**Background**

A research centre leads groups of visitors along corridors, through laboratories and up short ramps. Staff are often missing for this. The centre's technical services team wants to build its own indoor guide robot: a wheeled machine with a head, a face and a lit base, which drives ahead of a group and speaks to it. Its workshop cuts, machines, welds and wires. Moulders, foundries, printing bureaus, sheet and plastics formers, finishers and electronics makers supply the rest. Metal stock comes in inch sizes.

**Goals**

- Lead at a walking pace of at least 1.1 m/s.
- Climb 5 % ramps, gaining speed at 0.5 m/s² on them.
- Cross door sills 10 mm high.
- Turn on the spot within a circle of 1,000 mm.
- Run 5 hours on a charge, at an average draw of 150 W.
- Stop for people, low objects and stair heads. From top speed on a level floor, dry or freshly mopped, stop within 0.7 m.
- Show from a distance, by light at its base, that it is live.

**Constraints**

- 12 robots a year.
- At most 700 mm wide and 1,150 mm high, to pass doors and to be seen over by a group.
- At most 80 kg.
- Battery of 25.6 V nominal, to suit the site's chargers.
- Stopping for people must not depend on the navigation computer. Visitors need an emergency stop within reach.
- Without power the robot stands locked, yet staff can free it and push it away. Visitors must not be able to free it.
- Batteries, fuses, cameras and computer can be reached without taking the whole robot apart.

# The design

**What the floor asks of the drive**

I start with the ramp. At 80 kg, with 5 % slope, 2 % rolling resistance and 0.5 m/s², the thrust is 80 × (9.81 × 0.07 + 0.5) = 95 N. On 400 mm wheels that is 9.5 N m at each of two driven wheels. A 200 W motor gives 0.64 N m at 3,000 rpm. Through a 50 : 1 planetary gearbox at 80 % efficiency this becomes 25 N m and 60 rpm, or 1.26 m/s. The gearbox may carry 44 N m.

The large wheel pays at the sills. To climb 10 mm, a 400 mm wheel needs a pull of about a third of its load; a 200 mm wheel needs nearly half.

The turning circle fixes the layout. Two driven wheels behind a single castor would be the simplest stable base, but the axle then has to move back. With the axle only 200 mm further aft, the nose sweeps a radius of 613 mm, a circle of 1.23 m. So the axle stays in the middle, with one castor ahead and one behind on the centre line. The outline then stays within about 430 mm of the turning point.

Four wheels bring their own trouble. With drives bolted rigidly to the frame, a 10 mm sill under the front castor lifts the driven tyres 6 mm off the floor. The drives must be sprung. Two independent arms would let a tall body lean on its springs, since the castors stand in line and give no support sideways. I weld both trailing arms into one frame on a common hinge: the tyres move up and down together and keep the body upright.

One coil spring pushes this frame down with 174 N, 258.5 mm behind the hinge. At the tyres, 172.5 mm behind it, that is 261 N; with about 230 N of the drives' own weight they press with 490 N. The wheels can sink 14 mm, and still carry about 400 N there. They rise 4.7 mm before rubber buffers stop them.

**Stopping**

Each motor has a spring-applied brake of 0.5 N m, 25 N m at the wheel, which locks the robot without power. Two wheels give 250 N, or 3.1 m/s². With 0.1 s of lag the robot stands after 0.38 m, if the floor offers a friction of 0.7.

On a mopped floor, at 0.3, the tyres slide. The hinge lies ahead of the wheels and 91 mm up, so braking also lifts them a little: 490 / (1 + 0.3 × 91 / 172.5) = 423 N remain, which brake with 127 N. That makes 0.62 m from the drives' full 1.26 m/s, and 0.53 m from the 1.15 m/s to which the controller holds them.

Two safety laser scanners sit in a recess at the waist. The lower one looks level, about 495 mm up. The upper one is tipped forward 15° and meets the floor about 2.2 m ahead. Rubber contact edges line nose, tail, skirt and fender corners. Seven sensors look down from the floor plate, and two in the roof of the recess watch the floor 0.67 m ahead of the front castor. All of them report to a configurable safety relay, which cuts the motors' torque, the brake current and, in an emergency stop, two contactors in series. The computer can cause a stop by falling silent, but cannot prevent one.

**The drive, from motor to tyre**

A wheel straight on the gearbox's shaft would save parts. But the tyre's middle lies 65 mm outside the flange: 245 N there bends the 14 mm shaft with 16 N m, 59 MPa before any keyway or bump, and loads the gearbox's small bearings. So a C45 stub axle runs in two 6205 bearings, with the tyre's centre line midway between them. An Oldham coupling takes up the offset between the two shafts. The housing is turned aluminium, so that both bearings share one bore. The drive bracket is a laser-cut 9.53 mm aluminium blank, with the pilots milled in one set-up so that gearbox and axle line up.

**A low frame under a tall body**

The chassis is welded from 31.75 × 19.05 mm steel tube over a 4.76 mm aluminium floor plate. The rails lie flat. Stood on edge they would leave 5.5 mm under the gearboxes, which sink 14 mm; flat, they leave 18 mm. Crush sleeves carry the bolts through the tubes.

The battery, 25.6 V and 40 Ah, lies low ahead of the axle. At 80 % usable charge it gives 1,024 × 0.8 / 150 = 5.5 h. Four 30 × 30 aluminium profiles rise from the floor plate. They carry the power plate, a waist deck for the lower scanner and interface board, an upper deck for computer and router, and a head plate with a fan. At twelve a year, laser cutting and bending suit these plates: they need no tools, and a hole moves with the drawing.

**Skins for twelve robots a year**

Injection moulds make no sense for twelve sets. Sintered nylon would do, but a torso over 600 mm wide would have to be glued from many pieces. I vacuum-form the large skins in ABS, about 3 mm thick. That asks for open shapes with draft, so the torso is split on its widest line. A formed skin cannot grow bosses, so ribs, collars and hooks are sintered in PA12 and bonded in. The head, visor, waist liner and hatch are sintered too, because they are full of seats and undercuts.

**Cables, assembly and service**

The cables climb the mast in two bundles, one on each side. Battery and motor leads stay in the base. Leads from the drives reach the frame in free bows that follow the arms, and sheet guards keep the harness off the tyres.

Frame, castors, swing arm, spring and service panel come first, then drives, battery, mast and decks. The skirt ring follows, then nose, tail and side panels, and last liner, torso and head. Four screws free the hatch over the fuses and the brake release. Side panels lift off; nose and tail then slide off to reach battery and motor controller. Four screws free the back of the head, for cameras and plugs; with head and torso off, the computer is open.

**Check against the brief**

The skids that the last paragraph may call for are not in the model that follows, and that question holds up its release.

- Width: met, 696 mm over the side panels. Height: met, as the leaning crown reaches about 1,147. A dome 5 mm taller would miss by about 2 mm, and the head could not sink to make up for it, since it already sits close on the torso.
- Turning circle: met, about 860 mm.
- Mass: estimated at 80 kg, with no reserve. To be weighed; any excess, and the weight of skids, a further sensor and longer corner edges, must come off decks and plates.
- Speed: met, 1.15 m/s, at which the controller caps the drives' 1.26. Ramp: met, 9.5 N m asked against 25.
- Sills: to be tested. The buffers touch before a tyre has risen 10 mm, so the body will rock, and the 100 mm castors need a pull of three quarters of their load.
- Run time: 5.5 h by calculation, if 80 % of the charge is usable; 5 h take 73 %. What an aged battery still gives must be asked of its maker. Voltage: met, 25.6 V.
- Stopping: 0.53 m on a mopped level floor by calculation, from the capped speed; to be tested. Down a mopped 5 % ramp, which pulls with 39 N, this grows to about 0.72 m. So the computer keeps to 1.1 m/s on the descents in its map: 1.1² / (2 × (127 − 39) / 80) + 0.11 = 0.66 m. Should it fail to, the relay's limit of 1.2 m/s means about 0.78 m there, within the scanners' 1 m but beyond the floor sensors' 0.67 m. This stays open: the forward pair must look further ahead, or the relay itself must hold the lower speed on descents.
- Stair heads: to be tested. From 1.26 m/s only 50 mm would remain on a mopped floor between stopping distance and view. So the controller caps the speed at 1.15 m/s, and the relay's own limit is 1.2 m/s: even there 0.67 − 1.2² / (2 × 127 / 80) − 0.12 = 0.10 m remain. The forward pair is muted below 0.3 m/s and in turns on the spot, where the floor sensors take over.
- People: stopped for by the relay alone while they stand or walk, to be tested; missed for someone lying close ahead, under the upper scanner's field, until a safety-rated sensor watches there. Low objects: independent of the computer, but not of the interface board, which is no safety part. What lies under the upper scanner's field is seen by two range sensors in the nose. If those acted through the computer, it could prevent the stop; so the board, which reads them, itself holds the relay's last free input on while the way is clear. How far it must be clear, the relay tells the board by speed over the same lead, as it does the scanners: a fixed distance, long enough for 1.15 m/s, would also keep the robot from turning near a wall. How far they see over the floor is to be tested. As a person lying there depends on the same board, a safety-rated sensor must take over this task before release.
- Emergency stop: met for the group that follows, about 1,070 mm up on the back of the head; whether the centre wants a second one for people ahead is still to be asked. Lit base: a strip under the skirt lights the floor; from how far its glow is seen is to be tested.
- Locking and pushing: locking is met, as the tyres hold 127 N even on a mopped floor, against 39 N on a 5 % ramp. The release sits behind four screws, which keeps visitors out and costs staff a minute. Pushing effort through the gearboxes is to be tested.
- Access: met, as described.
- Volume: every process suits 12 a year; not costed.

Two weak spots remain. The castors carry only 295 N, so a push of 295 × 0.197 / 1.1 = 53 N at the head rocks the body forward, until the arms meet their stop, if its centre of mass lies over the axle. That is the price of tyre grip and remains unsolved; the stop cannot come nearer: with the castors touching down 197 mm ahead and 308 mm behind, the foot of a 5 % ramp takes 0.05 × 197 × 308 / 505 = 6 mm, and a sill there 6 mm more. The push that topples the robot must be worked out from its centre of mass, once it is weighed, and so must a full stop on a dry floor, which pulls there with 250 N. If that push is too small, or such a stop tips the robot, the skirt needs skids that just clear sills and ramps, as it leaves the castors no room to move outward. And the fender corners stand further forward than the skirt's contact edge, by over 40 mm at their outer ends, where the scanners look over a foot. So each corner has a contact edge of its own where it stands out most, 226 mm up, in one circuit with the bumper's; the waist deck's windows are cut larger to save the weight, about 65 g with the leads. What is between about 100 and 215 mm high still meets the fender before either edge, so the corners' edges must be made to reach down to about 100 mm.

design.py (build123d, millimetres) builds the pieces and their assembly, and ends with product, the parts list, where each made piece names the folder of its shop programs. Its other words: bodies: what moves as one, the first standing still; joins: how the copies of a body hold; joints: a tree, each at 0 in the pose drawn; holds_by: the pair that keeps a setting, or hand, or load; stops: copies that meet at the end of a range; couples: gears, screws, belts and cables; rolls: how it runs on the floor; springs: their two ends; cables: drawn only; order: each copy with the way it comes from, and how far; show: about six seconds of the product at work; along: threaded on before the wire is fixed; yearly: how many are made in a year; spec: the ratings, loads, sizes and flows of such a product; drives: what moves each axis; unit: two parts of one bought reducer or screw. Part 1 of 6:

FILE: design.py
import math
from functools import cache

from build123d import *


# Indoor guide robot. The nose points to -y, its left side is +x, and the origin lies on the floor under the drive axle.

# ---------------------------------------------------------------- Skin
WALL, HULL_WALL = 3, 2.8  # of the shells; the hull is drawn deeper, and thins more
SEAM = 0.6  # gap between neighbouring shells
BOND = 0.15  # glue line
BOSS_GAP, SPOT_FACE = 0.4, 0.4  # flat seats for a screw in a curved skin: under it, and in its outside
SKIRT_Z = 62  # the hull stands on the skirt ring at this height
SKIRT_ARCS = ((354, 440), (392, 387))  # the skirt's bow ahead and behind: its distance from the axle, its radius
FLARE_Z, FLARE_SLOPE, FLARE_ROUND = 64, 0.9, 8  # the lip flares out down to this height
SIDE_X = 335  # the flat sides, on which the side panels lie
FENDER_Z, FENDER_R, FENDER_HALF = 226, 340, 505  # both fenders are one spheroid about a line above the axle
BLEND = (90, 40)  # sharpness of the creases between prow, fenders and lip, ahead and behind
NOSE_ROWS = [(40, 270, 316, 2.2), (160, 285, 352, 2.1), (280, 302, 386, 2.0), (400, 321, 404, 1.8), (520, 322, 378, 1.5)]  # z, half width, length, fullness
TAIL_ROWS = [(40, 270, 362, 2.5), (160, 285, 390, 2.55), (280, 302, 406, 2.6), (400, 321, 410, 2.65), (520, 322, 402, 2.75)]
LIP_Z, NOSE_RISE, TAIL_RISE = 494, 0.12, -0.17  # the hull's top edge: height over the axle, and rise toward the back
TORSO_Y = 80  # seam between the torso's halves, on its widest line
TORSO_ROWS = [(440, 325, 431, 326), (610, 303, 367, 304), (780, 264, 284, 264), (950, 193, 178, 208)]  # z, half width, length ahead, length behind
TORSO_FULL = (1.8, 2.6)  # fullness ahead and behind
TORSO_DRAFT = 0.025  # of the back half at its seam
HEM_Z, HEM_FRONT_RISE, HEM_BACK_RISE = 540, -0.585, -0.28  # the torso's lower edge at its seam
SEAM_STRIP, HEM_SCREW = (36, 562, 898), (135, 482)  # width, foot and top of the strips behind its seams; angle and height of the screws at its hem
NECK_Z, NECK_RISE = 909, 0.15  # the seam under the head, at the torso's seam
HEAD_H, HEAD_BELLY, HEAD_FULL = 226, 8, 2.15  # crown and widest ring above the neck; fullness of the dome
HEAD_Y, HEAD_LEAN = 110, 0.15  # the dome's axis, and how it leans back
HEAD_SEAM_Y = 174
BROW_Z, BROW_HALF, BROW_RUN = 1048, 15, 40  # the camera brow: middle, half height of its face, height of its slopes
BROW = (160, 207, 3.2)  # its half width, its length ahead of the dome's axis, its fullness
VISOR_APEX = (0, 280, 990)  # the visor's edge faces point here
VISOR_EDGE = [(0, -129, 920), (56, -119, 921), (100, -96, 927), (132, -68, 937), (161, -29, 953), (180, 13, 976), (185, 56, 1011), (178, 78, 1039), (159, 88, 1072), (130, 73, 1095), (92, 47, 1108), (45, 18, 1112), (0, 8, 1113)]
THROAT = (260, 168, 2.1)  # narrowest ring of the waist: half width, length ahead, fullness
THROAT_Z, THROAT_RISE = 555, -0.42
TONGUE, LINER_EDGE = 8, 2  # the liner reaches this far behind the shells; its edge lies inside the hull's rim, and so far above it
PANEL_CROWN, PANEL_CROWN_R = 10, 214  # the side panels' dome
BUMPER_Z, BUMPER_RISE, BUMPER_END = 491, 0.176, 56  # upper bumper: its plane over the axle, and its ends in degrees from the nose
BUMPER_W, BUMPER_T = 18, 9
REAR_BUMPER_Z = 392  # a second one lies level round the tail, where this stands out most
FENDER_EDGE, BUMPER_LINK = (42, 8), 16  # contact edges on the front fenders' corners: middle and half length, in degrees from the nose; where their leads join the bumper
HULL_GRID = (24, 524, 50, 24)  # lowest and highest section, steps between them, points to a quarter
TORSO_GRID = (400, 1000, 10, 10)
NOSE_EYE_X, NOSE_EYE_Z, NOSE_EYE = 157, 117, (18, 28, 7)  # openings for the range sensors: width, height, corner
NOSE_EYE_Y, TAIL_EYE_Y, TAIL_EYE_Z = -298, 346, 160  # faces of the sensors; two more look backward
RANGE_WINDOW, RANGE_POCKET = (11, 16, 3), 10  # passes 60 degrees in the nose, so that both fields meet 160 ahead of the bumper
TAIL_FLARE = 8  # the windows in the tail widen outward, to pass the same field
SERVICE_Z, SERVICE_WINDOW = 280, (76, 84, 12)  # one window for the main switch, one for reset button and charging socket
HATCH, HATCH_LEDGE, HATCH_SCREW, BEZEL_T = (400, 160, 16), 10, (154, 66), 4  # the hatch round it; its screws' angle from the nose, and height from its middle
POCKET, POCKET_Z, POCKET_Y, POCKET_BLEND = (250, 120, 48), 572, -108, 10  # pocket in the waist: size, middle, back wall, and the blend round that
LEG_ANGLES, LEG_R, LEG_FOOT = (70, 140), (205, 325), 6  # the liner's legs, front and rear
FLANGE_T, FLANGE_W, FRONT_FOOT = 7, 11, (335, 20)  # flanges at its joints; the front one stands on the waist deck: radius, width
LINER_PIN, LINER_PINS = (3, 10), {0: ((335, 450), (208, 688)), 90: ((292, 496), (275, 573)), 180: ((392, 436),)}  # dowels in each joint, as (r, z)
GRIP_W, GRIP_H, GRIP_END = 12, 8.5, 13  # grips on the torso's back; their screws lie so far from their ends
GRIP_SEATS = {"Upper grip": (116, 640, 68), "Lower grip": (114, 526, 44)}  # angle from the nose, height, length
SLOT, CAMERA = (186, 34), (180, 30, 38)  # the slot in the brow, and the depth camera in it
SPOT_Z, SPOT_D, SPOT_Y = 996, 54, -84  # round recess of the thermal sensor: height, diameter, floor
RIM_BLEND = 1.5  # round the slot's rim
EYE, EYE_ANGLE, EYE_LATITUDE = (56, 14), 25, 18  # the eyes, and where they lie on the dome
EYE_DEEP, EYE_BOARD, EYE_SCREWS = 14, (76, 20, 1.6), 68
FACE_Y, FACE_SCREW_X = -45, 106  # the plate behind the visor
VISOR_SCREWS = ((28, -98, 937), (52, 44, 1090))  # where the visor's bosses end
HEAD_SCREW_Y, HEAD_SCREW_Z, HEAD_SCREW_X = 124, (953, 1039), 164  # the two recessed screws on each side
STOP_LATITUDE, SPEAKER_LATITUDE, MIC_LATITUDE = 31, 9, 62  # on the back of the head
BACK_SCREWS, BACK_LUG, BACK_SEAT = ((170, 965), (80, 1112)), 14, 4  # the screws that hold the back of the head: x and z; their lugs' width, and the floor under their heads
USB_WINDOW = (21, 13, 3)  # passes a USB plug

# ---------------------------------------------------------------- Stock
THIN, SHEET, PLATE, HEAVY, SLAB = 1.9, 3.04, 4.76, 6.35, 9.53  # sheet and plate
BEND_R = {THIN: 2, SHEET: 4}  # inside radius of their bends
TUBE, TUBE_H, TUBE_WALL, TUBE_R = 31.75, 19.05, 2, 3  # it lies flat, so that the gearboxes can sink over the rails
SLEEVE_D, SLEEVE_HOLE, WELD_CHAMFER = 12.7, 12.8, 1.5  # welded into the tubes where bolts go through, and dressed flush
POST, POST_SLOT, POST_LIP, POST_DEEP, POST_CHAMBER = 30, 6.2, 3, 9.2, 11.2  # 30 x 30 profile, slot 6

# ---------------------------------------------------------------- Drives
WHEEL_D, WHEEL_W, TRACK, TREAD = 400, 60, 560, 20
AXLE_Z = WHEEL_D / 2
RATIO, MOTOR_RPM = 50, 3000
BRACKET_X = 215  # inner face of the drive bracket, and the reducer's flange
BRACKET_FOOT, BRACKET_TOP = 68, 52  # its half widths
BRACKET_BOLTS, BRACKET_DOWELS = (-54, -18, 18, 54), (-36, 36)
REDUCER_D, REDUCER_L, REDUCER_PILOT, REDUCER_PCD, REDUCER_SHAFT, REDUCER_SHAFT_L = 60, 81, 40, 52, 14, 35  # 60 mm planetary flange
MOTOR_W, MOTOR_L, MOTOR_FLANGE, MOTOR_PILOT, MOTOR_PCD = 80, 62, 8, 70, 90  # 80 mm servo flange
MOTOR_X = BRACKET_X - REDUCER_L
BRAKE_X = MOTOR_X - MOTOR_L
STANDOFF_L, STANDOFF_PCD, BRAKE_ANGLES = 40, 68, (30, 150, 270)
ENCODER_X = BRAKE_X - STANDOFF_L - SHEET
BEARING_BORE, BEARING_RACE, BEARING_D, BEARING_W = 25, 33.6, 52, 15  # 6205
BEARING_X, SPACER_D, SPACER_L = 262, 31, 6
HOUSING_X = BRACKET_X + SLAB
HOUSING_D, HOUSING_L, HOUSING_FLANGE, HOUSING_FLANGE_T, HOUSING_PCD, HOUSING_PILOT, PILOT_DEEP = 68, 80, 100, 10, 84, 70, 3.5
CLIP_GROOVE, CLIP_SLOT = 55, 2.15  # DIN 472 52 x 2
COUPLING_X, COUPLING_D, COUPLING_L, COUPLING_SET_Z = 219, 38, 28, 13  # Oldham coupling: it takes up the offset between gearbox shaft and axle
JAW_W, JAW_DEEP, JAW_PLAY, SLIDER_T, SLIDER_BORE, SLIDER_FLOAT = 10, 5, 0.04, 5, 15, 0.2
AXLE_X, COLLAR_D = COUPLING_X + COUPLING_L + SLIDER_T + 2 * SLIDER_FLOAT, 32
HUB_X = BEARING_X + 2 * BEARING_W + SPACER_L
HUB_L, HUB_NOSE, HUB_NOSE_D, HUB_FLANGE, HUB_FLANGE_T, HUB_PILOT, WHEEL_PCD, WEB = 32, 8, 39, 120, 10, 60, 100, 10
WHEEL_X = HUB_X + HUB_NOSE + HUB_FLANGE_T
AXLE_L = HUB_X + HUB_L - 1 - AXLE_X
HUB_KEY, HUB_KEY_X, HUB_KEY_DEEP = (25, 8, 7), HUB_X + HUB_L / 2, 4  # DIN 6885 A
SHAFT_KEY, SHAFT_KEY_X, SHAFT_KEY_DEEP = (25, 5, 5), 234, 3
END_WASHER = (8.4, 36, PLATE)

# ---------------------------------------------------------------- Chassis
FLOOR_Z = 128  # top of the castors
FRAME_Z = FLOOR_Z + PLATE
FRAME_TOP = FRAME_Z + TUBE_H
ARM_H, ARM_T = 31.75, 9.525  # flat bar of the swing arms, on whose outer faces the drives sit
RAIL_X = BRACKET_X - ARM_T - TUBE / 2
FRONT_CASTOR_Y, REAR_CASTOR_Y = -235, 270
CROSS_Y, TOP_Y = (FRONT_CASTOR_Y, -105), 127  # members between the rails, and the one on top of them that carries the spring's seat
RAIL_FROM, RAIL_TO = FRONT_CASTOR_Y - 21, REAR_CASTOR_Y + 21
BATTERY_BOLT_Y, GUARD_BOLT_Y, FLOOR_BOLT_Y = (-210, -135), (-72, 170), (230,)
FLOOR_EDGE = [(126, -307), (134, -266), (240, -250), (302, -226), (302, -200), (210, -200), (210, 210), (302, 210), (302, 234), (198, 304), (150, 328), (126, 340)]
PILLAR_D, PILLAR_SPOTS = 19.05, ((112, -293), (232, -232), (232, 240), (112, 325))
RING_Z, RING_W, RING_X, RING_SIDE, RING_CORNER = SKIRT_Z - SHEET, 26, 339.5, 21, 60
BAND, BAND_HOLE = (2, 14.287), 5  # flat bar under the ring's rim: with it, the ring backs the skirt edge over its whole height
BAND_Z, SKIRT_EDGE = RING_Z - BAND[1] / 2, (17, 8)
CASTOR_ROOM = 97  # kept free in the skirt round each swivel; the wheel sweeps 88
# The body stands on its two castors. Both drives sit on one sprung pair of trailing arms, which presses the tyres down and keeps the body from rolling.
PIVOT_Y, PIVOT_Z, PIN_D = -172.5, 91, 10
ARM_FROM, ARM_TO, ARM_MEMBER_Y = PIVOT_Y - 17.5, 108, -104
BUSH_D, BUSH_L, BUSH_FLANGE, BUSH_FLANGE_T = 16, 16, 22, 3
LUG, LUG_SCREWS, LUG_HEAD_ROOM = (25.4, 42, 50.8), 24, 12  # under the rails; the lugs are pushed against the bushes before their screws are tightened
PIN_FROM, PIN_TO = RAIL_X - LUG[0] / 2, BRACKET_X - ARM_T - BUSH_FLANGE_T + BUSH_L  # what lies between a pin's circlips
PIN_X, PIN_CLIP_X = (PIN_FROM + PIN_TO) / 2, (PIN_TO - PIN_FROM) / 2 + 0.1
PIN_L, PIN_GROOVE = 49, (9.6, 1.1)  # DIN 471 10 x 1
SPRING_Y, SPRING_D, SPRING_WIRE, SPRING_COILS, SPRING_FREE = 86, 43, 3.2, 6, 134  # 2.8 N/mm, 174 N as fitted: with the drives' own weight, 490 N on the tyres
SPRING_RECESS, SPRING_PLAY, SPRING_HOLE = 2, 1, 50
ARM_Z, SEAT_Z = PIVOT_Z + TUBE_H / 2, FRAME_TOP + TUBE_H
SPRING_L = SEAT_Z + SPRING_RECESS - ARM_Z
SEAT_W, SEAT_SPAN, SEAT_BOLT_X, SOCKET_HOLE = 52, 104, 40, 20  # a socket reaches its nuts through the floor
BUFFER_X, BUFFER_D, BUFFER_H, BUFFER_THREAD = 154, 25, 20, 8
BUFFER_RIM = (SPRING_Y + BUFFER_D / 2 - PIVOT_Y, FLOOR_Z - BUFFER_H - PIVOT_Z)
BUMP = round(math.degrees(math.atan2(*BUFFER_RIM[::-1]) - math.asin(TUBE_H / 2 / math.hypot(*BUFFER_RIM))), 2)  # the wheels rise 4.7 until the buffers touch
DROOP = 4.5  # degrees: they sink 14; a 20 mm step under a castor, or the foot of a 1 : 10 ramp, asks for 12.5
GUIDE_D, GUIDE_STEM, GUIDE_SHOULDER, GUIDE_SWING = 19.05, 10, 52, (-3, 8)  # the stem swings so far in the seat's slot
STOP_WASHER, REBOUND_WASHER = (6.4, 25, 1.5), (GUIDE_STEM - 0.3, 25, 3)  # the soft washer grips the stem
REBOUND_Z = PIVOT_Z + (SEAT_Z + HEAVY - PIVOT_Z) / math.cos(math.radians(DROOP)) + (SPRING_Y + REBOUND_WASHER[1] / 2 - PIVOT_Y) * math.tan(math.radians(DROOP))
GUIDE_Z = ARM_Z + HEAVY
GUIDE_L = REBOUND_Z + REBOUND_WASHER[2] - GUIDE_Z
GUARD_X, GUARD_Y, GUARD_WING = 207, (-211, 217), (104, 350)  # wheel guards: inner face, middle of the wings ahead of and behind the tyre, the wings' reach and top
GUARD_FOOT, GUARD_FLANGE, GUARD_SCREW = (40, 32), (320, 26), (222, 135)  # their feet on the rail, their flange under the waist deck, and its screws
GUARD_SLOT, GUARD_RELIEF = (92, 48, 16), 2  # the drive passes here: width, height above the axle, corner; the web's edges stand back from the bends
GUARD_ANCHORS = [(y, z) for y in (-140, -60, 40, 120) for z in (274, 290)]  # the battery's leads are tied here
BATTERY, BATTERY_Y, BATTERY_POLES, POLE_DEEP = (320, 164, 158), -172.5, ((-108, -42), (-108, 42)), 10  # each pole lies in a pocket of its own
CASE_L, TRAY_LIP, COVER_W, FOAM, FOAM_GAP, FOAM_X = 410, 20, 140, (20, 130, 6), 4.2, 146  # the foam is squeezed 30 %, next to the cover's walls
COVER_TOP = FRAME_TOP + THIN + BATTERY[2] + FOAM_GAP + SHEET
PLUG, PLUG_X, PLUG_SCREWS, PLUG_NOSE, PLUG_POLES = (48, 37, 16), 108, 19, 15, 16
POLE_FUSE, POLE_FUSE_X, POLE_FUSE_SCREWS = (70, 30, 16), -20, 20  # bolt-down holder beside the plus pole
SERVICE_Y, SERVICE_W, SERVICE_TOP = 372, 210, 330
SERVICE_FOOT, SERVICE_KNEE, SERVICE_BOLT_X = 160, 225, 66  # below its knee the panel is narrower, as the tail is
SWITCH_X, RELEASE_X, RESET_X, CHARGE_X = -62, 0, 41, 77

# ---------------------------------------------------------------- Mast and decks
POST_X, POST_Y, POST_TOP = 110, (-70, 160), 850
DECK_Z, UPPER_Z = 410, 650  # undersides of the waist deck and the upper deck
DECK_TOP, UPPER_TOP, NECK_PLATE_TOP = DECK_Z + SHEET, UPPER_Z + SHEET, POST_TOP + SHEET
DECK_EDGE = [(0, -393), (78, -374), (174, -306), (244, -224), (326, -160), (326, 160), (286, 214), (229, 320), (165, 369), (0, 398)]
DECK_WINDOWS = (((0, 265), (350, 130)), ((105, -205), (110, 150)), ((264, 0), (60, 180)))
UPPER_DECK, UPPER_Y = (320, 366), 87
CORNER, CORNER_W, CORNER_HOLE = 30, 26, 18
LANES = ((72, 118), (-72, 118))
GROMMET, GROMMET_LIP = (40, 32, SHEET), 2.5  # hole, bore, panel
POWER_Y, POWER_PLATE, POWER_Z, POWER_SCREWS = POST_Y[1] + POST / 2, (406, 196), 302, 160
POWER_GROMMETS = ((-40, -76), (40, -76))
ANCHOR_D, ANCHOR_OFF = 5, 30  # a hole beside the grommets of decks and power plate, through which its cables are tied
DIN, DIN_L, DIN_SCREWS, DIN_RISE = (35, 27, 7.5), 406, 350, 4  # top-hat rail EN 60715: width, channel, height
FUSE, CONTACTOR, RELAY, CONVERTER, SMALL_CONVERTER, MINUS_BLOCK = (17.5, 80, 60), (45, 77, 86), (67.5, 99, 112), (32, 125, 102), (17.5, 90, 55), (45, 66, 50)
DIN_X = {"Charge diode": -187, "Charge fuse": -169, "Auxiliary fuse": -151, "Main fuse": -133, "Sensor fuse": -115, "Contactor": (-83, -36), "Precharge resistor": -3, "Minus block": 30, "Safety relay": 88,
         "Converter 12 V": 143, "Converter 5 V": 174, "End clamp": (-199, 186)}  # the fuses lie beside the service panel, behind the hatch
TERMINAL_PITCH, TERMINAL_TIERS = 8.7, (22, 56, 39)
END_CLAMP = (6, 44, 28)
CONTROLLER, CONTROLLER_SCREWS, CONTROLLER_RISE = (140, 120, 26), (126, 100), 9
RIB_T, RIB_W, RIB_SCREW = 12, 28, 20  # ribs bonded into the hull; their screws lie so far inside the skin
FOOT_ANGLES, GROOVE_PLAY = (-36, -12, 12, 36), 0.4  # in nose and tail; the top ribs slide onto the waist deck's edge
STAY_X, STAY_Y, STAY_FOOT, STAY_SCREW = (312, 326.5), (3, 67), 6, (318, 45)  # stays over the wheels: where foot and web begin, from and to
BLOCK, BLOCK_SCREW, BLOCK_Y = (24, 30, RIB_T), 13, 176  # blocks at the side panels' feet
HOOK, HOOK_X, HOOK_Y, PEG, PANEL_LIFT = (30, 30, 14), 19, 110, (8, 7), 12  # hooks that hang them on the waist deck; lifted, they clear pegs and skirt edge
COLLAR_T, COLLAR_ANGLES = 10, (0, 62, 118, 180)
SCANNER, SCANNER_H, SCANNER_SCREWS = 60, 87, 40  # foot of the laser scanner
LOW_SCANNER_Y, SCANNER_SPACER, WELL, WELL_Z = -262, 20, SCANNER + 3, 458
HIGH_SCANNER_Y, HIGH_SCANNER_Z = -212, 570
SCANNER_DIP, SCANNER_NOD_Z = 15, 42  # the upper one is tipped forward about this height in its cradle: its plane meets the floor 2.2 m ahead of the bumper
CRADLE_D, CRADLE_Z, CRADLE_NECK, CRADLE_SCREWS = 140, 534, (70, 36), 48
SCANNER_PLATE_Y, SCANNER_PLATE, SCANNER_PLATE_Z, SCANNER_PLATE_SCREWS = POST_Y[0] - POST / 2 - SHEET, (250, 80), 556, 50
BOARD, BOARD_Y, BOARD_SCREWS, BOARD_STANDOFF = (110, 80, 1.6), 20, (100, 70), 10
BOARD_POWER, BOARD_SIGNALS = [(x, 31) for x in range(-36, 37, 12)], [(x, -31) for x in range(-21, 22, 14)] + [(45, 0)]  # its sockets
BOARD_USB = (-14, -5, 7)  # the mouth of its controller's USB socket
COMPUTER, COMPUTER_Y, COMPUTER_SCREWS = (180, 130, 58), 5, (100, 100)  # VESA 100
ROUTER, ROUTER_Y, ROUTER_SCREWS = (110, 84, 36), 215, (80, 50)
FAN_Y = 30
NECK_SOCKETS, USB_SOCKETS = ((-25, 215), (-75, 215)), ((75, 215), (25, 215))  # all leads of the head are plugged in here
NECK_SOCKET, SOCKET_SCREWS, SOCKET_EAR = (20, 11, 22), 30, 6
NECK_PLUG, NECK_NOSE, USB_PLUG, USB_NOSE = (19, 10, 18), (17, 8, 9), (16, 8, 28), (12, 4.5, 9)  # USB type A
BRIDGE_X, BRIDGE_W, BRIDGE_TOP, BRIDGE_FOOT, BRIDGE_SCREWS = 140, 60, 1060, 30, (316, 36)  # the head's bracket
DROP_SENSOR, DROP_SCREWS = (29.5, 13, 13.5), 37
DROP_SPOTS = ((72, -297), (-72, -297), (78, 328), *[(side * 270, y) for y in (-212, 222) for side in (1, -1)])  # ahead of the front castor, behind the rear one, and ahead of and behind each tyre
DROP_SPACER, LEAD_GROMMET = 3, (9, 5, 12, 10.5)  # the sensors hang clear of the grommets in the floor: hole, bore, flange, bead
SENSOR_BOX, SENSOR_BOX_Y, SENSOR_BOX_SCREWS, SENSOR_BOX_EAR, SENSOR_SOCKET = (120, 36, 18), 200, 134, 4, (10, 4, 18)  # their distributor; its sockets: diameter, height, pitch
LOOKOUT_ANGLE, LOOKOUT_R, LOOKOUT_Z, LOOKOUT_DIP = 22, 192, 673, 42  # two more in the waist's roof see the floor 870 ahead of the axle, just outside the tyres' tracks
RANGE_SENSOR, THERMAL_D, THERMAL_SCREWS, CAMERA_SCREWS = (12, 18, 8), 18, 28, 100
LED_PITCH, LED_GAP_X, LED_GAP = 33.3, 160, 24  # the strip's ends lie at the back, and the skirt edge's lead passes between them
SKIRT_LEAD_Y = 304
SKIRT_LEADS = ((154, SKIRT_LEAD_Y), (LED_GAP_X - LED_GAP, SKIRT_LEAD_Y))  # where the leads of skirt edge and strip rise through the floor

# Depths of tapped holes
PILLAR_THREAD, LUG_THREAD, GUIDE_THREADS, AXLE_THREAD, POST_THREAD = 16, 14, (18, 14), 20, 20

# Threads: pitch, and clearance hole
PITCH = {3: 0.5, 4: 0.7, 5: 0.8, 6: 1, 8: 1.25}
CLEAR = {3: 3.4, 4: 4.5, 5: 5.5, 6: 6.6, 8: 9}
CAP_HEAD = {3: (5.5, 2.5), 4: (7, 3), 5: (8.5, 4), 6: (10, 5), 8: (13, 6)}  # ISO 4762: diameter, key
BUTTON_HEAD = {3: (5.7, 2), 4: (7.6, 2.5), 5: (9.5, 3), 6: (10.5, 4), 8: (14, 5)}  # ISO 7380: diameter, key
PAN_HEAD = {2.2: (4.2, 1.8), 2.9: (5.5, 2.4)}  # tapping screws: diameter, height
LOCK_NUT = {3: (5.5, 2.4, 4), 5: (8, 4.7, 6.2), 6: (10, 5.2, 7), 8: (13, 6.8, 9.2)}  # ISO 10511: across flats, hexagon's height, height
CLINCH = {4: (5.4, 7.9, 2), 5: (6.4, 8.7, 2)}  # self-clinching nuts: hole, body, height
DOWEL, KEY_ROOF, PIN_PLAY, VENT_D, LEAD_HOLE = (6, 18), 0.3, 0.04, 5, 6
PRESS = 0.02  # holes for dowels and bushes are reamed so much under size
DOWEL_PLAY, DOWEL_SLOT = 0.02, 9  # in the drive bracket, one dowel has a hole and the other a slot
STANDOFF_HOLE = 4.2  # self-clinching standoff M3
UP, DOWN = (Align.CENTER, Align.CENTER, Align.MIN), (Align.CENTER, Align.CENTER, Align.MAX)

# ---------------------------------------------------------------- Bought units, to their data sheets
CASTOR_D, CASTOR_W, CASTOR_TRAIL, CASTOR_HUB, CASTOR_AXLE = 100, 32, 38, 44, 10
CASTOR_PLATE, CASTOR_HOLES, CASTOR_T, CASTOR_RACE, CASTOR_RACE_H = (100, 85, 3), (80, 60), 2.5, 64, 10
BRAKE_D, BRAKE_L, BRAKE_PCD, BRAKE_DISC, BRAKE_PLATE, BRAKE_GAP, BRAKE_SLEEVE = 46, 25, 40, 4, 2.5, 0.1, 5
BRAKE_BORE, BRAKE_HUB, BRAKE_KEY, BRAKE_LEAD_Z = 6, 10.5, (8, 2, 2), 10
YOKE_Z, YOKE_R, YOKE, YOKE_PIN, LEVER_R, LEVER_SWING = 19, 24.5, (2, 8), 4, 56, 10  # the brake's hand release: a yoke on two pins, and its lever
RELEASE_DEEP, RELEASE_STEM, RELEASE_RISE, RELEASE_KNOB, RELEASE_TRAVEL, RELEASE_WIRES = 40, 14, 9, (24, 7), 10, (4.5, 0)  # the knob that pulls both levers; it fits the reset button's hole
WIRE_D, WIRE_HOLE, SHEATH_D = 1.5, 3.2, 5  # its Bowden cables
ENCODER_D, ENCODER_H, ENCODER_HUB, ENCODER_GAP, ENCODER_SET_Z = 20.37, 18, 15, 0.5, 14
READER, READER_SCREWS, READER_LEADS = (25, 35, 10), (ENCODER_D / 2 + ENCODER_GAP + 17, 28), 16
STOP_D, STOP_COLLAR, STOP_HEAD, STOP_RISE, STOP_TRAVEL, STOP_BARREL, STOP_DEEP = 22, (29.5, 11), (40, 19), 39, 5, 13, 47
SWITCH_PLATE, SWITCH_BODY, SWITCH_SCREWS, SWITCH_KNOB, SWITCH_TURN = (64, 6), (58, 50), 48, (38, 44, 26), 60
RESET_D, RESET_HEAD, RESET_BUTTON, RESET_TRAVEL, RESET_DEEP = 19, 22, 14.5, 2.5, 30
CHARGE_D, CHARGE_FLANGE, CHARGE_FRONT, CHARGE_BACK, CHARGE_BORE, CHARGE_PCD = 20, 24, 13, 8.5, 17, 11
FAN, FAN_H, FAN_SCREWS, FAN_BORE, FAN_HUB = 80, 25, 71.5, 76.4, 35
SLOT_NUT = (17, 10.6, 5)
SPEAKER, MIC = (57, 17), (9.7, 4.5)
LEAD_PLUG = (11, 8, 12)  # keyed plug at the end of a signal lead


def row_at(rows, z):
    """The row at height z, on the smooth curve through all rows."""
    weights = [math.prod((z - b[0]) / (a[0] - b[0]) for b in rows if b is not a) for a in rows]
    return [sum(w * row[k] for w, row in zip(weights, rows)) for k in range(1, len(rows[0]))]


def oval(angle, half, length, full=2):
    """Radius of an oval at an angle from the nose; fullness 2 is an ellipse."""
    a = math.radians(angle)
    return (abs(math.sin(a) / half) ** full + abs(math.cos(a) / length) ** full) ** (-1 / full)


def polar(angle, r, z, y=0):
    a = math.radians(angle)
    return Vector(r * math.sin(a), y - r * math.cos(a), z)


def ease(t):
    t = min(max(t, 0), 1)
    return t * t * (3 - 2 * t)


def steps(first, last, count):
    return [first + (last - first) * k / count for k in range(count + 1)]


def skirt(angle):
    length, radius = SKIRT_ARCS[abs(angle) > 90]
    a, centre = math.radians(angle), radius - length
    return math.sqrt(radius**2 - (centre * math.sin(a)) ** 2) - centre * abs(math.cos(a))


def hull(angle, z):
    """Point of the hull: prow or tail, fenders and flared lip, blended."""
    body = oval(angle, *row_at(NOSE_ROWS if abs(angle) <= 90 else TAIL_ROWS, z))
    fender = oval(angle, FENDER_HALF, FENDER_R) * math.sqrt(1 - ((z - FENDER_Z) / FENDER_R) ** 2)
    lip = max(skirt(angle) - FLARE_SLOPE * FLARE_ROUND * math.log1p(math.exp((z - FLARE_Z) / FLARE_ROUND)), 1)
    sharp = BLEND[0] + (BLEND[1] - BLEND[0]) * ease((abs(angle) - 90) / 30)
    return polar(angle, (body**sharp + fender**sharp + lip**sharp) ** (1 / sharp), z)


def torso(angle, z):
    half, ahead, behind = row_at(TORSO_ROWS, z)
    back = abs(angle) > 90
    draft = back * TORSO_DRAFT * math.cos(math.radians(angle)) * math.sin(math.radians(angle)) ** 2
    return polar(angle, oval(angle, half, behind if back else ahead, TORSO_FULL[back]) * (1 + draft), z, TORSO_Y)


def normal(skin, angle, z):
    return (skin(angle + 0.5, z) - skin(angle - 0.5, z)).cross(skin(angle, z + 1) - skin(angle, z - 1)).normalized()


def under(skin, angle, z, depth):
    """The point at height z that lies so deep under the skin."""
    level = z
    for _ in range(3 if depth else 0):
        level = z + depth * normal(skin, angle, level).Z
    point = skin(angle, level) - normal(skin, angle, level) * depth if depth else skin(angle, z)
    return Vector(point.X, point.Y, z)


def meet(skin, angle, height, rise, y=0, depth=0):
    """Where the skin meets a plane that has this height at y and rises toward the back."""
    z = height
    for _ in range(14):
        z = height + rise * (under(skin, angle, z, depth).Y - y)
    return under(skin, angle, z, depth)


def slope_plane(height, rise, y=0):
    return Plane((0, y, height), x_dir=(1, 0, 0), z_dir=(0, -rise, 1))


def curve(points, closed=False):
    return Edge.make_spline(points, periodic=closed, parameters=list(range(len(points) + closed)))


def half_ring(skin, back, z, depth, count):
    """Level section of the front or back half of a skin, from the right side round to the left."""
    seam = skin(90, z).Y
    points = [under(skin, 180 - a if back else a, z, depth) for a in steps(0, 90, count)]
    points[-1] = Vector(points[-1].X, seam, z)
    return [Vector(-p.X, p.Y, z) for p in points[:0:-1]] + points


@cache
def half_body(skin, back, depth, low, high, levels, count):
    """All that lies so deep under one half of a skin, and 20 beyond its seam."""
    sections, beyond = [], Vector(0, -20 if back else 20, 0)
    for z in steps(low, high, levels):
        ring = half_ring(skin, back, z, depth, count)
        sections.append(Wire([curve(ring), *Wire.make_polygon([ring[-1], ring[-1] + beyond, ring[0] + beyond, ring[0]], close=False).edges()]))
    return Solid.make_loft(sections)


def half_wall(skin, back, wall, low, high, levels, count):
    sections = []
    for z in steps(low, high, levels):
        outer, inner = (half_ring(skin, back, z, depth, count) for depth in (0, wall))
        sections.append(Wire([curve(outer), Edge.make_line(outer[-1], inner[-1]), curve(inner[::-1]), Edge.make_line(inner[0], outer[0])]))
    return Solid.make_loft(sections)


def hull_shell(back):
    with BuildPart() as shell:
        add(half_wall(hull, back, HULL_WALL, *HULL_GRID))
        with Locations((0, (300 + SEAM / 2) * (1 if back else -1), SKIRT_Z + SEAM / 2)):
            Box(2 * SIDE_X - SEAM, 600, 600, align=(Align.CENTER, Align.CENTER, Align.MIN), mode=Mode.INTERSECT)
        split(bisect_by=slope_plane(LIP_Z, TAIL_RISE if back else NOSE_RISE), keep=Keep.BOTTOM)
    return shell.part


def torso_shell(back):
    with BuildPart() as shell:
        add(half_wall(torso, back, WALL, *TORSO_GRID))
        split(bisect_by=Plane((0, TORSO_Y + SEAM / 2 * (1 if back else -1), 0), z_dir=(0, 1 if back else -1, 0)))
        split(bisect_by=slope_plane(HEM_Z, HEM_BACK_RISE if back else HEM_FRONT_RISE, TORSO_Y))
        split(bisect_by=slope_plane(NECK_Z, NECK_RISE, TORSO_Y), keep=Keep.BOTTOM)
    return shell.part


@cache
def neck(angle):
    return meet(torso, angle if angle <= 180 else angle - 360, NECK_Z, NECK_RISE, TORSO_Y)


def dome(angle, latitude, depth=0, brow=False):
    """Point of the head: the neck's outline, drawn in toward the crown."""
    a = math.radians(latitude)
    up = HEAD_BELLY + (HEAD_H - HEAD_BELLY - depth) * math.sin(a)
    size = (1 - abs(math.sin(a)) ** HEAD_FULL) ** (1 / HEAD_FULL)
    out = Vector(neck(angle).X, neck(angle).Y - HEAD_Y, 0)
    point = out.normalized() * ((out.length - depth) * size) + Vector(0, HEAD_Y + HEAD_LEAN * up, 0)
    level = lambda p: NECK_Z + NECK_RISE * (p.Y - TORSO_Y) + up
    if brow and point.Y < HEAD_Y:
        out = Vector(point.X, point.Y - HEAD_Y, 0)
        proud = oval(math.degrees(math.atan2(out.X, -out.Y)), BROW[0] - depth, BROW[1] - depth, BROW[2]) - out.length
        proud = 3 * math.log1p(math.exp(proud / 3))
        lift = abs(level(point) - BROW_Z) - BROW_HALF + 1.2 * depth
        point += out.normalized() * (proud * ease(1 - lift / BROW_RUN) * ease((HEAD_Y - point.Y) / 60))
    return Vector(point.X, point.Y, level(point))


@cache
def head_body(depth=0):
    return Solid.make_loft([Wire([curve([dome((a + 180) % 360, lat, depth) for a in range(0, 360, 10)], True)]) for lat in steps(-12, 88, 20)])


@cache
def face_body(depth=0):
    """The head with its brow."""
    return Solid.make_loft([Wire([curve([dome((a + 180) % 360, lat, depth, True) for a in range(0, 360, 5)], True)]) for lat in steps(-8, 76, 42)])


def visor_cone(grow=0):
    """What the visor's edge encloses, widened by grow."""
    apex, edge = Vector(VISOR_APEX), [Vector(p) for p in VISOR_EDGE]
    edge += [Vector(-p.X, p.Y, p.Z) for p in edge[-2:0:-1]]
    sections = []
    for y in (-170, 140):
        ring = []
        for before, p, after in zip(edge[-1:] + edge, edge, edge[1:] + edge[:1]):
            p = p + (after - before).cross(p - apex).normalized() * grow
            ring.append(apex + (p - apex) * ((y - apex.Y) / (p.Y - apex.Y)))
        sections.append(Wire([curve(ring, True)]))
    return Solid.make_loft(sections, ruled=True)


def bezier(points, t):
    while len(points) > 1:
        points = [a + (b - a) * t for a, b in zip(points, points[1:])]
    return points[0]


def hem(angle, lift=0, depth=0):
    """The torso's lower edge, at an angle about the robot's middle."""
    own = angle
    for _ in range(8):
        point = meet(torso, own, HEM_Z + lift, HEM_BACK_RISE if own > 90 else HEM_FRONT_RISE, TORSO_Y, depth)
        own += angle - math.degrees(math.atan2(point.X, -point.Y)) % 360 if 0 < angle < 180 else 0
    return polar(angle, math.hypot(point.X, point.Y), point.Z)


@cache
def waist(angle):
    """Section of the liner, as (r, z): its face from the hull's edge through the throat to the torso's edge, its back, and its two tongues."""
    flat = lambda p: Vector(math.hypot(p.X, p.Y), p.Z)
    rise = NOSE_RISE if angle <= 90 else TAIL_RISE
    rim, high = meet(hull, angle, LIP_Z, rise).Z, flat(hem(angle, -SEAM, 0.5))
    foot = min(flat(meet(hull, angle, LIP_Z - drop, rise, depth=WALL + SEAM)).X for drop in (-LINER_EDGE, TONGUE))
    low = Vector(foot, rim + LINER_EDGE)
    r = oval(angle, *THROAT)
    fade = ease((angle - 78) / 44)  # behind the axle the recess runs out into a belt
    throat = Vector(r, THROAT_Z + THROAT_RISE * polar(angle, r, 0).Y) * (1 - fade) + Vector(min(low.X, high.X) - 5, (low.Y + high.Y) / 2) * fade
    a, b = low - throat, high - throat
    floor = [low, throat + Vector(0.35 * a.X, 0.86 * a.Y), throat + Vector(0, 0.62 * a.Y), throat]
    roof = [throat, throat + Vector(0, 0.35 * b.Y), throat + Vector(0.95 * b.X, 0.45 * b.Y), high]
    face = [bezier(floor, t) for t in steps(0, 1, 7)] + [bezier(roof, t) for t in steps(0, 1, 6)[1:]]
    top = [flat(hem(angle, lift, WALL + SEAM)) for lift in (-SEAM, TONGUE)]
    thick = WALL + 0.5
    back = [p + Vector(-(n := (after - before).normalized()).Y, n.X) * thick for before, p, after in zip(face, face[1:], face[2:])]
    back = [Vector(min(p.X, foot - thick - 0.5 * k), p.Y) if k < 3 else Vector(min(p.X, top[0].X - thick), p.Y) if k > 7 else p for k, p in enumerate(back)]
    lower = [Vector(foot - thick, rim + SEAM - TONGUE), Vector(foot, rim + SEAM - TONGUE), low]
    upper = [high, *top, top[1] - Vector(thick, 0)]
    return face, back, lower, upper


def at(point, way=(0, 0, 1), across=None):
    """A place at a point, its z along way."""
    return Location(Plane(Vector(point), x_dir=across, z_dir=way))


def pairs(spots):
    """Each spot and its twin on the other side."""
    return [(side * spot[0], *spot[1:]) for spot in spots for side in (1, -1)]


def grid(size, x=0, y=0):
    return [(x + a * size[0] / 2, y + b * size[1] / 2) for a in (1, -1) for b in (1, -1)]


def circle(diameter, angles):
    return [(diameter / 2 * math.cos(math.radians(a)), diameter / 2 * math.sin(math.radians(a))) for a in angles]


def whole(point):
    return (round(point.X), round(point.Y))


def tapped(d, depth):
    """A blind tapped hole, from z = 0 down."""
    with BuildPart() as hole:
        Cylinder(d / 2, depth, align=DOWN)
        Cylinder(round(d - PITCH[d], 1) / 2, depth + 3 * PITCH[d], align=DOWN)
    return hole.part


def dome_place(angle, latitude):
    """On the head, z pointing out of it and x level."""
    along = dome(angle + 1, latitude) - dome(angle - 1, latitude)
    out = along.cross(dome(angle, latitude + 1) - dome(angle, latitude - 1)).normalized()
    return at(dome(angle, latitude), out, Vector(0, 0, 1).cross(out))


def skin_place(skin, angle, z):
    out = normal(skin, angle, z)
    return at(skin(angle, z), out, Vector(0, 0, 1).cross(out))


def twins(place):
    """A place, and the same on the other side of the robot."""
    plane, flip = Plane(place), lambda v: Vector(-v.X, v.Y, v.Z)
    return [place, at(flip(plane.origin), flip(plane.z_dir), -flip(plane.x_dir))]


def neck_spot(angle, inside):
    """In plan, so far inside the neck's outline."""
    return whole(polar(angle, math.hypot(neck(abs(angle)).X, neck(abs(angle)).Y - TORSO_Y) - inside, 0, TORSO_Y))


POSTS = pairs([(POST_X, y) for y in POST_Y])
PILLARS = pairs(PILLAR_SPOTS)
FOOT_SCREWS = [[whole(polar(middle + a, skirt(middle - abs(a)) - RIB_SCREW, 0)) for a in FOOT_ANGLES] for middle in (0, 180)]
BLOCK_SCREWS, PEGS, STAY_SCREWS = (pairs([(x, -y), (x, y)]) for x, y in ((SIDE_X - BLOCK_SCREW, BLOCK_Y), (SIDE_X - HOOK_X, HOOK_Y), STAY_SCREW))
LEG_SCREWS = pairs([whole(polar(a, r, 0)) for a, r in zip(LEG_ANGLES, LEG_R)])
COLLAR_SCREWS = [[neck_spot(a, 15) for a in angles] for angles in ((-COLLAR_ANGLES[1], *COLLAR_ANGLES[:2]), (-COLLAR_ANGLES[2], *COLLAR_ANGLES[2:]))]
EYES = twins(dome_place(EYE_ANGLE, EYE_LATITUDE))
GRIPS = {name: twins(skin_place(torso, angle, z)) for name, (angle, z, _) in GRIP_SEATS.items()}
GRIP_SCREWS = [seat * Pos(0, way * (long / 2 - GRIP_END), 0) for name, (_, _, long) in GRIP_SEATS.items() for seat in GRIPS[name] for way in (1, -1)]
BACK_SEATS = [at((x, HEAD_SEAM_Y, z), (0, 1, 0)) for x, z in pairs(BACK_SCREWS)]
STOP_SEAT = dome_place(180, STOP_LATITUDE) * Pos(0, 0, -2)
SPEAKER_SEAT = dome_place(180, SPEAKER_LATITUDE) * Pos(0, 0, -10)
MIC_SEAT = dome_place(180, MIC_LATITUDE) * Pos(0, 0, -4)
BUMPER_LEAD, REAR_BUMPER_LEAD = meet(hull, 0, BUMPER_Z, BUMPER_RISE), hull(180, REAR_BUMPER_Z)
EDGE_LINKS = pairs([tuple(p) for p in (meet(hull, BUMPER_LINK, BUMPER_Z, BUMPER_RISE), hull(FENDER_EDGE[0], FENDER_Z))])  # two on the bumper, two on the corners
LOOKOUTS = twins(at(polar(LOOKOUT_ANGLE, LOOKOUT_R, LOOKOUT_Z), polar(LOOKOUT_ANGLE, 1, -math.tan(math.radians(LOOKOUT_DIP))), polar(LOOKOUT_ANGLE + 90, 1, 0)))
SCANNER_SEAT = Pos(0, 0, SCANNER_NOD_Z) * Rot(SCANNER_DIP, 0, 0) * Pos(0, 0, -SCANNER_NOD_Z)
HEM_SCREWS = twins(skin_place(torso, *HEM_SCREW))
HATCH_SCREWS = [screw for way in (1, -1) for screw in twins(skin_place(hull, HATCH_SCREW[0], SERVICE_Z + way * HATCH_SCREW[1]))]


# ---------------------------------------------------------------- Formed shells
def make_nose_shell():
    with BuildPart() as shell:
        add(hull_shell(False))
        with BuildSketch(Plane.XZ):
            with Locations(*pairs([(NOSE_EYE_X, NOSE_EYE_Z)])):
                RectangleRounded(*NOSE_EYE)
            with Locations((0, BUMPER_LEAD.Z), *[(x, z) for x, _, z in EDGE_LINKS]):  # for the contact edges' leads
                Circle(LEAD_HOLE / 2)
        extrude(amount=500, mode=Mode.SUBTRACT)
    return shell.part


def make_tail_shell():
    """With openings for the hatch, the range sensors and the rear bumper's lead"""
    with BuildPart() as shell:
        add(hull_shell(True))
        with BuildSketch(Plane.XZ):
            with Locations((0, SERVICE_Z)):
                RectangleRounded(*HATCH)
            with Locations(*pairs([(NOSE_EYE_X, TAIL_EYE_Z)])):
                RectangleRounded(*NOSE_EYE)
            with Locations((0, REAR_BUMPER_Z)):
                Circle(LEAD_HOLE / 2)
        extrude(amount=-500, mode=Mode.SUBTRACT)
    return shell.part


def make_torso_front():
    return torso_shell(False)


def make_torso_back():
    with BuildPart() as shell:
        add(torso_shell(True))
        with Locations(*GRIP_SCREWS):
            Cylinder(CLEAR[3] / 2, 4 * WALL, mode=Mode.SUBTRACT)
        with Locations(*HEM_SCREWS):
            Cylinder(CLEAR[4] / 2, 4 * WALL, mode=Mode.SUBTRACT)
    return shell.part


def panel_edge():
    """The rim of the hull's opening for a side panel: its radius, and half its width at the skirt."""
    radius = FENDER_R * math.sqrt(1 - (SIDE_X / FENDER_HALF) ** 2) + 1
    foot = SKIRT_ARCS[0][0] - SKIRT_ARCS[0][1] + math.sqrt(SKIRT_ARCS[0][1] ** 2 - SIDE_X**2)
    return radius, round(foot) + 2


def panel_dome(lift):
    """All that lies under the side panel's dome, lifted by so much; z is outward."""
    with BuildPart() as form:
        with BuildSketch(Plane.XZ):
            with BuildLine():
                knee = (0.75 * PANEL_CROWN_R, lift + 0.25 * PANEL_CROWN)
                TangentArc((0, lift + PANEL_CROWN), knee, tangent=(1, 0))
                TangentArc((PANEL_CROWN_R, lift), knee, tangent=(-1, 0))
                Polyline((PANEL_CROWN_R, lift), (320, lift), (320, lift - 20), (0, lift - 20), (0, lift + PANEL_CROWN))
            make_face()
        revolve(axis=Axis.Z)
    return form.part


def panel_outline():
    radius, foot = panel_edge()
    with BuildSketch() as outline:
        Circle(radius)
        split(bisect_by=Plane.XZ.offset(FENDER_Z - SKIRT_Z), keep=Keep.BOTTOM)
        with Locations((0, SKIRT_Z - FENDER_Z)):
            Rectangle(2 * foot, 40, align=(Align.CENTER, Align.MIN))
        fillet(outline.vertices().group_by(Axis.Y)[1], 12)
    return outline.sketch


def make_side_panel():
    with BuildPart() as panel:
        add(panel_dome(WALL))
        add(panel_dome(0), mode=Mode.SUBTRACT)
        extrude(panel_outline(), amount=2 * PANEL_CROWN, both=True, mode=Mode.INTERSECT)
    return panel.part


# ---------------------------------------------------------------- Ribs and blocks bonded into the shells
def hull_rib(back, low, half):
    way = 1 if back else -1
    with BuildPart() as rib:
        with BuildSketch(Plane.XY.offset(low)):
            with BuildLine():
                inner = [under(hull, 180 * back + way * -a, low + RIB_T / 2 * (low > SKIRT_Z), RIB_W - 2 * (low == SKIRT_Z)) for a in steps(0, half, 4)]
                inner = [(-p.X, p.Y) for p in inner[:0:-1]] + [(p.X, p.Y) for p in inner]
                Spline(*inner)
                Polyline(inner[-1], (inner[-1][0], way * 450), (inner[0][0], way * 450), inner[0])
            make_face()
        extrude(amount=RIB_T, dir=(0, 0, 1))
        add(half_body(hull, back, HULL_WALL + BOND, *HULL_GRID), mode=Mode.INTERSECT)
    return rib.part


def foot_rib(back, half):
    with BuildPart() as rib:
        add(hull_rib(back, SKIRT_Z, half))
        with Locations(*[(x, y, SKIRT_Z) for x, y in FOOT_SCREWS[back]]):
            Cylinder(3, RIB_T, align=UP, mode=Mode.SUBTRACT)  # for heat-set inserts M5
        with Locations((0, REAR_CASTOR_Y if back else FRONT_CASTOR_Y, SKIRT_Z)):
            Cylinder(CASTOR_ROOM, RIB_T, align=UP, mode=Mode.SUBTRACT)
    return rib.part


def top_rib(back, half):
    """Its groove takes the edge of the waist deck."""
    middle, groove = DECK_Z + SHEET / 2, SHEET + 2 * GROOVE_PLAY
    with BuildPart() as rib:
        add(hull_rib(back, DECK_Z - RIB_T / 2, half))
        with BuildSketch(Plane.XY.offset(middle)):
            add(deck_outline())
            offset(amount=GROOVE_PLAY, kind=Kind.INTERSECTION)
        extrude(amount=groove / 2, both=True, mode=Mode.SUBTRACT)
        mouth = rib.edges().filter_by(GeomType.BSPLINE).filter_by_position(Axis.Z, middle - groove / 2 - 0.1, middle + groove / 2 + 0.1)
        chamfer(mouth.sort_by(SortBy.LENGTH)[-2:], 1)
    return rib.part


def make_nose_foot_rib():
    return foot_rib(False, 42)


def make_tail_foot_rib():
    return foot_rib(True, 41)


def make_nose_top_rib():
    return top_rib(False, 32)


def make_tail_top_rib():
    return top_rib(True, 30)

def stay(back):
    """Holds the shell's left corner, over the wheel, to the underside of the waist deck."""
    way, (foot, web), outside, low = 1 if back else -1, STAY_X, SIDE_X - SEAM, DECK_Z - STAY_FOOT
    with BuildPart() as piece:
        with BuildSketch(Plane.XZ.offset(-way * STAY_Y[0])):
            Polygon((foot, low), (outside, low), (outside, LIP_Z), (web, LIP_Z), (web, DECK_Z), (foot, DECK_Z), align=None)
        extrude(amount=STAY_Y[1] - STAY_Y[0], dir=(0, way, 0))
        chamfer(piece.edges().filter_by(Axis.X).group_by(Axis.Z)[1].sort_by(Axis.Y)[-1 + back], 2)  # lead-in under the deck
        add(half_body(hull, back, HULL_WALL + BOND, *HULL_GRID), mode=Mode.INTERSECT)
        with Locations((STAY_SCREW[0], way * STAY_SCREW[1], low)):
            Cylinder(CLEAR[5] / 2, STAY_FOOT, align=UP, mode=Mode.SUBTRACT)
    return piece.part


def make_left_nose_stay():
    return stay(False)


def make_right_nose_stay():
    return mirror(stay(False), Plane.YZ)


def make_left_tail_stay():
    return stay(True)


def make_right_tail_stay():
    return mirror(stay(True), Plane.YZ)


def collar(back):
    way = 1 if back else -1
    with BuildPart() as rib:
        with BuildSketch(Plane.XY.offset(NECK_PLATE_TOP)):
            with BuildLine():
                inner = [neck_spot(180 * back - way * a, 27) for a in steps(0, 84, 4)]
                inner = [(-x, y) for x, y in inner[:0:-1]] + inner
                Spline(*inner)
                Polyline(inner[-1], (300, inner[-1][1]), (300, way * 450), (-300, way * 450), (-300, inner[0][1]), inner[0])
            make_face()
        extrude(amount=COLLAR_T, dir=(0, 0, 1))
        add(half_body(torso, back, WALL + BOND, *TORSO_GRID), mode=Mode.INTERSECT)
        with Locations(*[(x, y, NECK_PLATE_TOP) for x, y in COLLAR_SCREWS[back]]):
            Cylinder(CLEAR[5] / 2, COLLAR_T, align=UP, mode=Mode.SUBTRACT)
        with Locations(*[(x, y, NECK_PLATE_TOP) for x, y in POSTS]):
            Cylinder(9, COLLAR_T, align=UP, mode=Mode.SUBTRACT)  # clears the mast's screws
    return rib.part


def make_front_collar():
    return collar(False)


def make_back_collar():
    return collar(True)


def make_panel_block():
    """Its bonded face lies at +x; the screw comes from below."""
    with BuildPart() as block:
        with Locations((BLOCK_SCREW, 0, 0)):
            Box(*BLOCK, align=(Align.MAX, Align.CENTER, Align.MIN))
        chamfer(block.edges().filter_by(Axis.Z).group_by(Axis.X)[0], 7)
        Cylinder(2.5, RIB_T, align=UP, mode=Mode.SUBTRACT)  # for a heat-set insert M4
    return block.part


def make_panel_hook():
    """Its bonded face lies at +x; the peg drops into the waist deck."""
    with BuildPart() as hook:
        with Locations((HOOK_X, 0, 0)):
            Box(*HOOK, align=(Align.MAX, Align.CENTER, Align.MIN))
        chamfer(hook.edges().filter_by(Axis.Z).group_by(Axis.X)[0], 7)
        Cylinder(PEG[0] / 2, PEG[1], align=DOWN)
        chamfer(hook.edges().group_by(Axis.Z)[0], 1.5)
    return hook.part


def sensor_insert(back, y, z, flare=0):
    """Fills an opening in the hull, and holds a range sensor behind its window."""
    wide, high, corner = NOSE_EYE
    face = Plane((NOSE_EYE_X, y, z), x_dir=(1, 0, 0), z_dir=(0, y, 0))
    with BuildPart() as plug:
        with BuildSketch(face.offset(-RANGE_POCKET)):
            RectangleRounded(wide - 0.6, high - 0.6, corner)
        extrude(amount=50)
        add(half_body(hull, back, 0.5, *HULL_GRID), mode=Mode.INTERSECT)
    with BuildPart() as insert:
        with BuildSketch(face.offset(-RANGE_POCKET)):
            RectangleRounded(wide + 10, high + 10, corner + 4)
        extrude(amount=50)
        add(half_body(hull, back, HULL_WALL + BOND, *HULL_GRID), mode=Mode.INTERSECT)
        add(plug.part)
        with Locations(face.offset(-RANGE_POCKET)):
            Box(RANGE_SENSOR[0] + 0.2, RANGE_SENSOR[1] + 0.2, RANGE_POCKET, align=UP, mode=Mode.SUBTRACT)
        with BuildSketch(face):
            RectangleRounded(*RANGE_WINDOW)
        extrude(amount=40, taper=-flare, mode=Mode.SUBTRACT)
    return insert.part


@cache
def make_left_nose_insert():
    return sensor_insert(False, NOSE_EYE_Y, NOSE_EYE_Z)


def make_right_nose_insert():
    return mirror(make_left_nose_insert(), Plane.YZ)


@cache
def make_left_tail_insert():
    return sensor_insert(True, TAIL_EYE_Y, TAIL_EYE_Z, TAIL_FLARE)


def make_right_tail_insert():
    return mirror(make_left_tail_insert(), Plane.YZ)


def patch(skin, angles, heights, outer, inner):
    """A part of a skin, between two depths under it."""
    sections = []
    for z in heights:
        face, back = ([under(skin, angle, z, depth) for angle in angles] for depth in (outer, inner))
        sections.append(Wire([curve(face), Edge.make_line(face[-1], back[-1]), curve(back[::-1]), Edge.make_line(back[0], face[0])]))
    return Solid.make_loft(sections)


def tail_patch(outer, inner):
    return patch(hull, steps(144, 216, 24), steps(SERVICE_Z - 100, SERVICE_Z + 100, 10), outer, inner)


HATCH_PLANE = Plane((0, 300, SERVICE_Z), x_dir=(1, 0, 0), z_dir=(0, 1, 0))


def make_service_bezel():
    """Frames the tail's opening from inside; the hatch lies on its ledge."""
    wide, high, corner = HATCH
    with BuildPart() as bezel:
        with BuildSketch(HATCH_PLANE):
            RectangleRounded(wide + 2 * HATCH_LEDGE, high + 2 * HATCH_LEDGE, corner + HATCH_LEDGE)
            RectangleRounded(wide - 2 * HATCH_LEDGE, high - 2 * HATCH_LEDGE, corner - HATCH_LEDGE, mode=Mode.SUBTRACT)
        extrude(amount=150)
        add(tail_patch(HULL_WALL + BOND, HULL_WALL + BEZEL_T), mode=Mode.INTERSECT)
        with Locations(*[screw * Pos(0, 0, -HULL_WALL - BOSS_GAP) for screw in HATCH_SCREWS]):
            Cylinder(8, 9, align=DOWN)
            Cylinder(7, 2, align=UP, mode=Mode.SUBTRACT)
            Cylinder(2.5, 20, mode=Mode.SUBTRACT)  # for heat-set inserts M4
    return bezel.part


def make_service_hatch():
    """Covers the fuses and the brake release; two recesses reach in to the service panel's other controls."""
    (wide, high, corner), window, spots = HATCH, SERVICE_WINDOW, pairs([(SWITCH_X, 0)])
    with BuildPart() as recess:
        with BuildSketch(HATCH_PLANE.offset(SERVICE_Y + SEAM - HATCH_PLANE.origin.Y)):
            with Locations(*spots):
                RectangleRounded(window[0] + 2 * WALL, window[1] + 2 * WALL, window[2] + WALL)
        extrude(amount=50)
        add(tail_patch(1, 45), mode=Mode.INTERSECT)
    with BuildPart() as hatch:
        with BuildSketch(HATCH_PLANE):
            RectangleRounded(wide - 2 * SEAM, high - 2 * SEAM, corner - SEAM)
        extrude(amount=150)
        add(tail_patch(0, HULL_WALL), mode=Mode.INTERSECT)
        add(recess.part)
        with BuildSketch(HATCH_PLANE):
            with Locations(*spots):
                RectangleRounded(*window)
        extrude(amount=150, mode=Mode.SUBTRACT)
        with Locations(*[screw * Pos(0, 0, -HULL_WALL - BOSS_GAP) for screw in HATCH_SCREWS]):
            Cylinder(6, 2, align=UP)
        with Locations(*[screw * Pos(0, 0, -SPOT_FACE) for screw in HATCH_SCREWS]):
            Cylinder(4.5, 5, align=UP, mode=Mode.SUBTRACT)
            Cylinder(CLEAR[4] / 2, 10, mode=Mode.SUBTRACT)
    return hatch.part


@cache
def make_left_seam_strip():
    """Laps both halves of the torso from inside; a groove behind the seam takes the spare glue."""
    wide, low, high = SEAM_STRIP
    with BuildPart() as strip:
        for angles in (steps(82, 89.6, 4), steps(90.4, 98, 4)):
            add(patch(torso, angles, steps(low, high, 8), WALL + BOND, WALL + 2))
        add(patch(torso, steps(83, 97, 6), steps(low, high, 8), WALL + 1, WALL + 4))
        with Locations((0, TORSO_Y, low)):
            Box(2 * SIDE_X, wide, 3 * (high - low), mode=Mode.INTERSECT)
    return strip.part


def make_right_seam_strip():
    return mirror(make_left_seam_strip(), Plane.YZ)


def grip(long):
    with BuildPart() as piece:
        with BuildSketch():
            SlotOverall(long, GRIP_W, rotation=90)
        extrude(amount=GRIP_H)
        fillet(piece.edges().group_by(Axis.Z)[-1], 5)
        with GridLocations(0, long - 2 * GRIP_END, 1, 2):
            Cylinder(1.15, 7.2, align=UP, mode=Mode.SUBTRACT)  # pilots for screws 2.9
    return piece.part


def make_upper_grip():
    return grip(GRIP_SEATS["Upper grip"][2])


def make_lower_grip():
    return grip(GRIP_SEATS["Lower grip"][2])


# ---------------------------------------------------------------- Waist liner, in four bonded quarters
def liner_wall(first, last, count):
    sections = []
    for angle in steps(first, last, count):
        face, back, lower, upper = ([polar(angle, p.X, p.Y) for p in part] for part in waist(angle))
        sections.append(Wire([curve(face), *Wire.make_polygon([*upper, back[-1]], close=False).edges(), curve(back[::-1]), *Wire.make_polygon([back[0], *lower], close=False).edges()]))
    return Solid.make_loft(sections)


def liner_middle(angle):
    """The middle of the liner's wall, as (r, z)."""
    face, back = waist(angle)[:2]
    return [(a + b) / 2 for a, b in zip(face[1:], back)]


def radial(angle):
    """The upright plane at an angle from the nose, with r as x and z as y; it faces the smaller angles."""
    return Plane((0, 0, 0), x_dir=polar(angle, 1, 0), z_dir=polar(angle - 90, 1, 0))


def liner_flange(angle, way):
    """Widens a joint behind the wall, and takes its dowels."""
    face, wall = waist(angle)[0], liner_middle(angle)
    centre = Vector(face[0].X + 20, (face[0].Y + face[-1].Y) / 2)
    inner = [p + (p - centre).normalized() * FLANGE_W for p in wall]
    with BuildPart() as flange:
        with BuildSketch(radial(angle)):
            with BuildLine():
                Spline(*wall)
                Polyline(wall[-1], *inner[:0:-1], wall[0] - Vector(2, TONGUE), wall[0])
            make_face()
            with Locations(*LINER_PINS[angle]):
                Circle(FLANGE_W / 2)
            if angle == 0:
                with Locations((FRONT_FOOT[0], DECK_TOP)):
                    Rectangle(FRONT_FOOT[1], wall[0].Y - 1 - DECK_TOP, align=(Align.CENTER, Align.MIN))
        extrude(amount=FLANGE_T, dir=radial(angle).z_dir * way)
        with Locations(*[radial(angle).location * Pos(spot) for spot in LINER_PINS[angle]]):
            Cylinder(LINER_PIN[0] / 2 + 0.1, LINER_PIN[1] + 0.6, mode=Mode.SUBTRACT)
    return flange.part
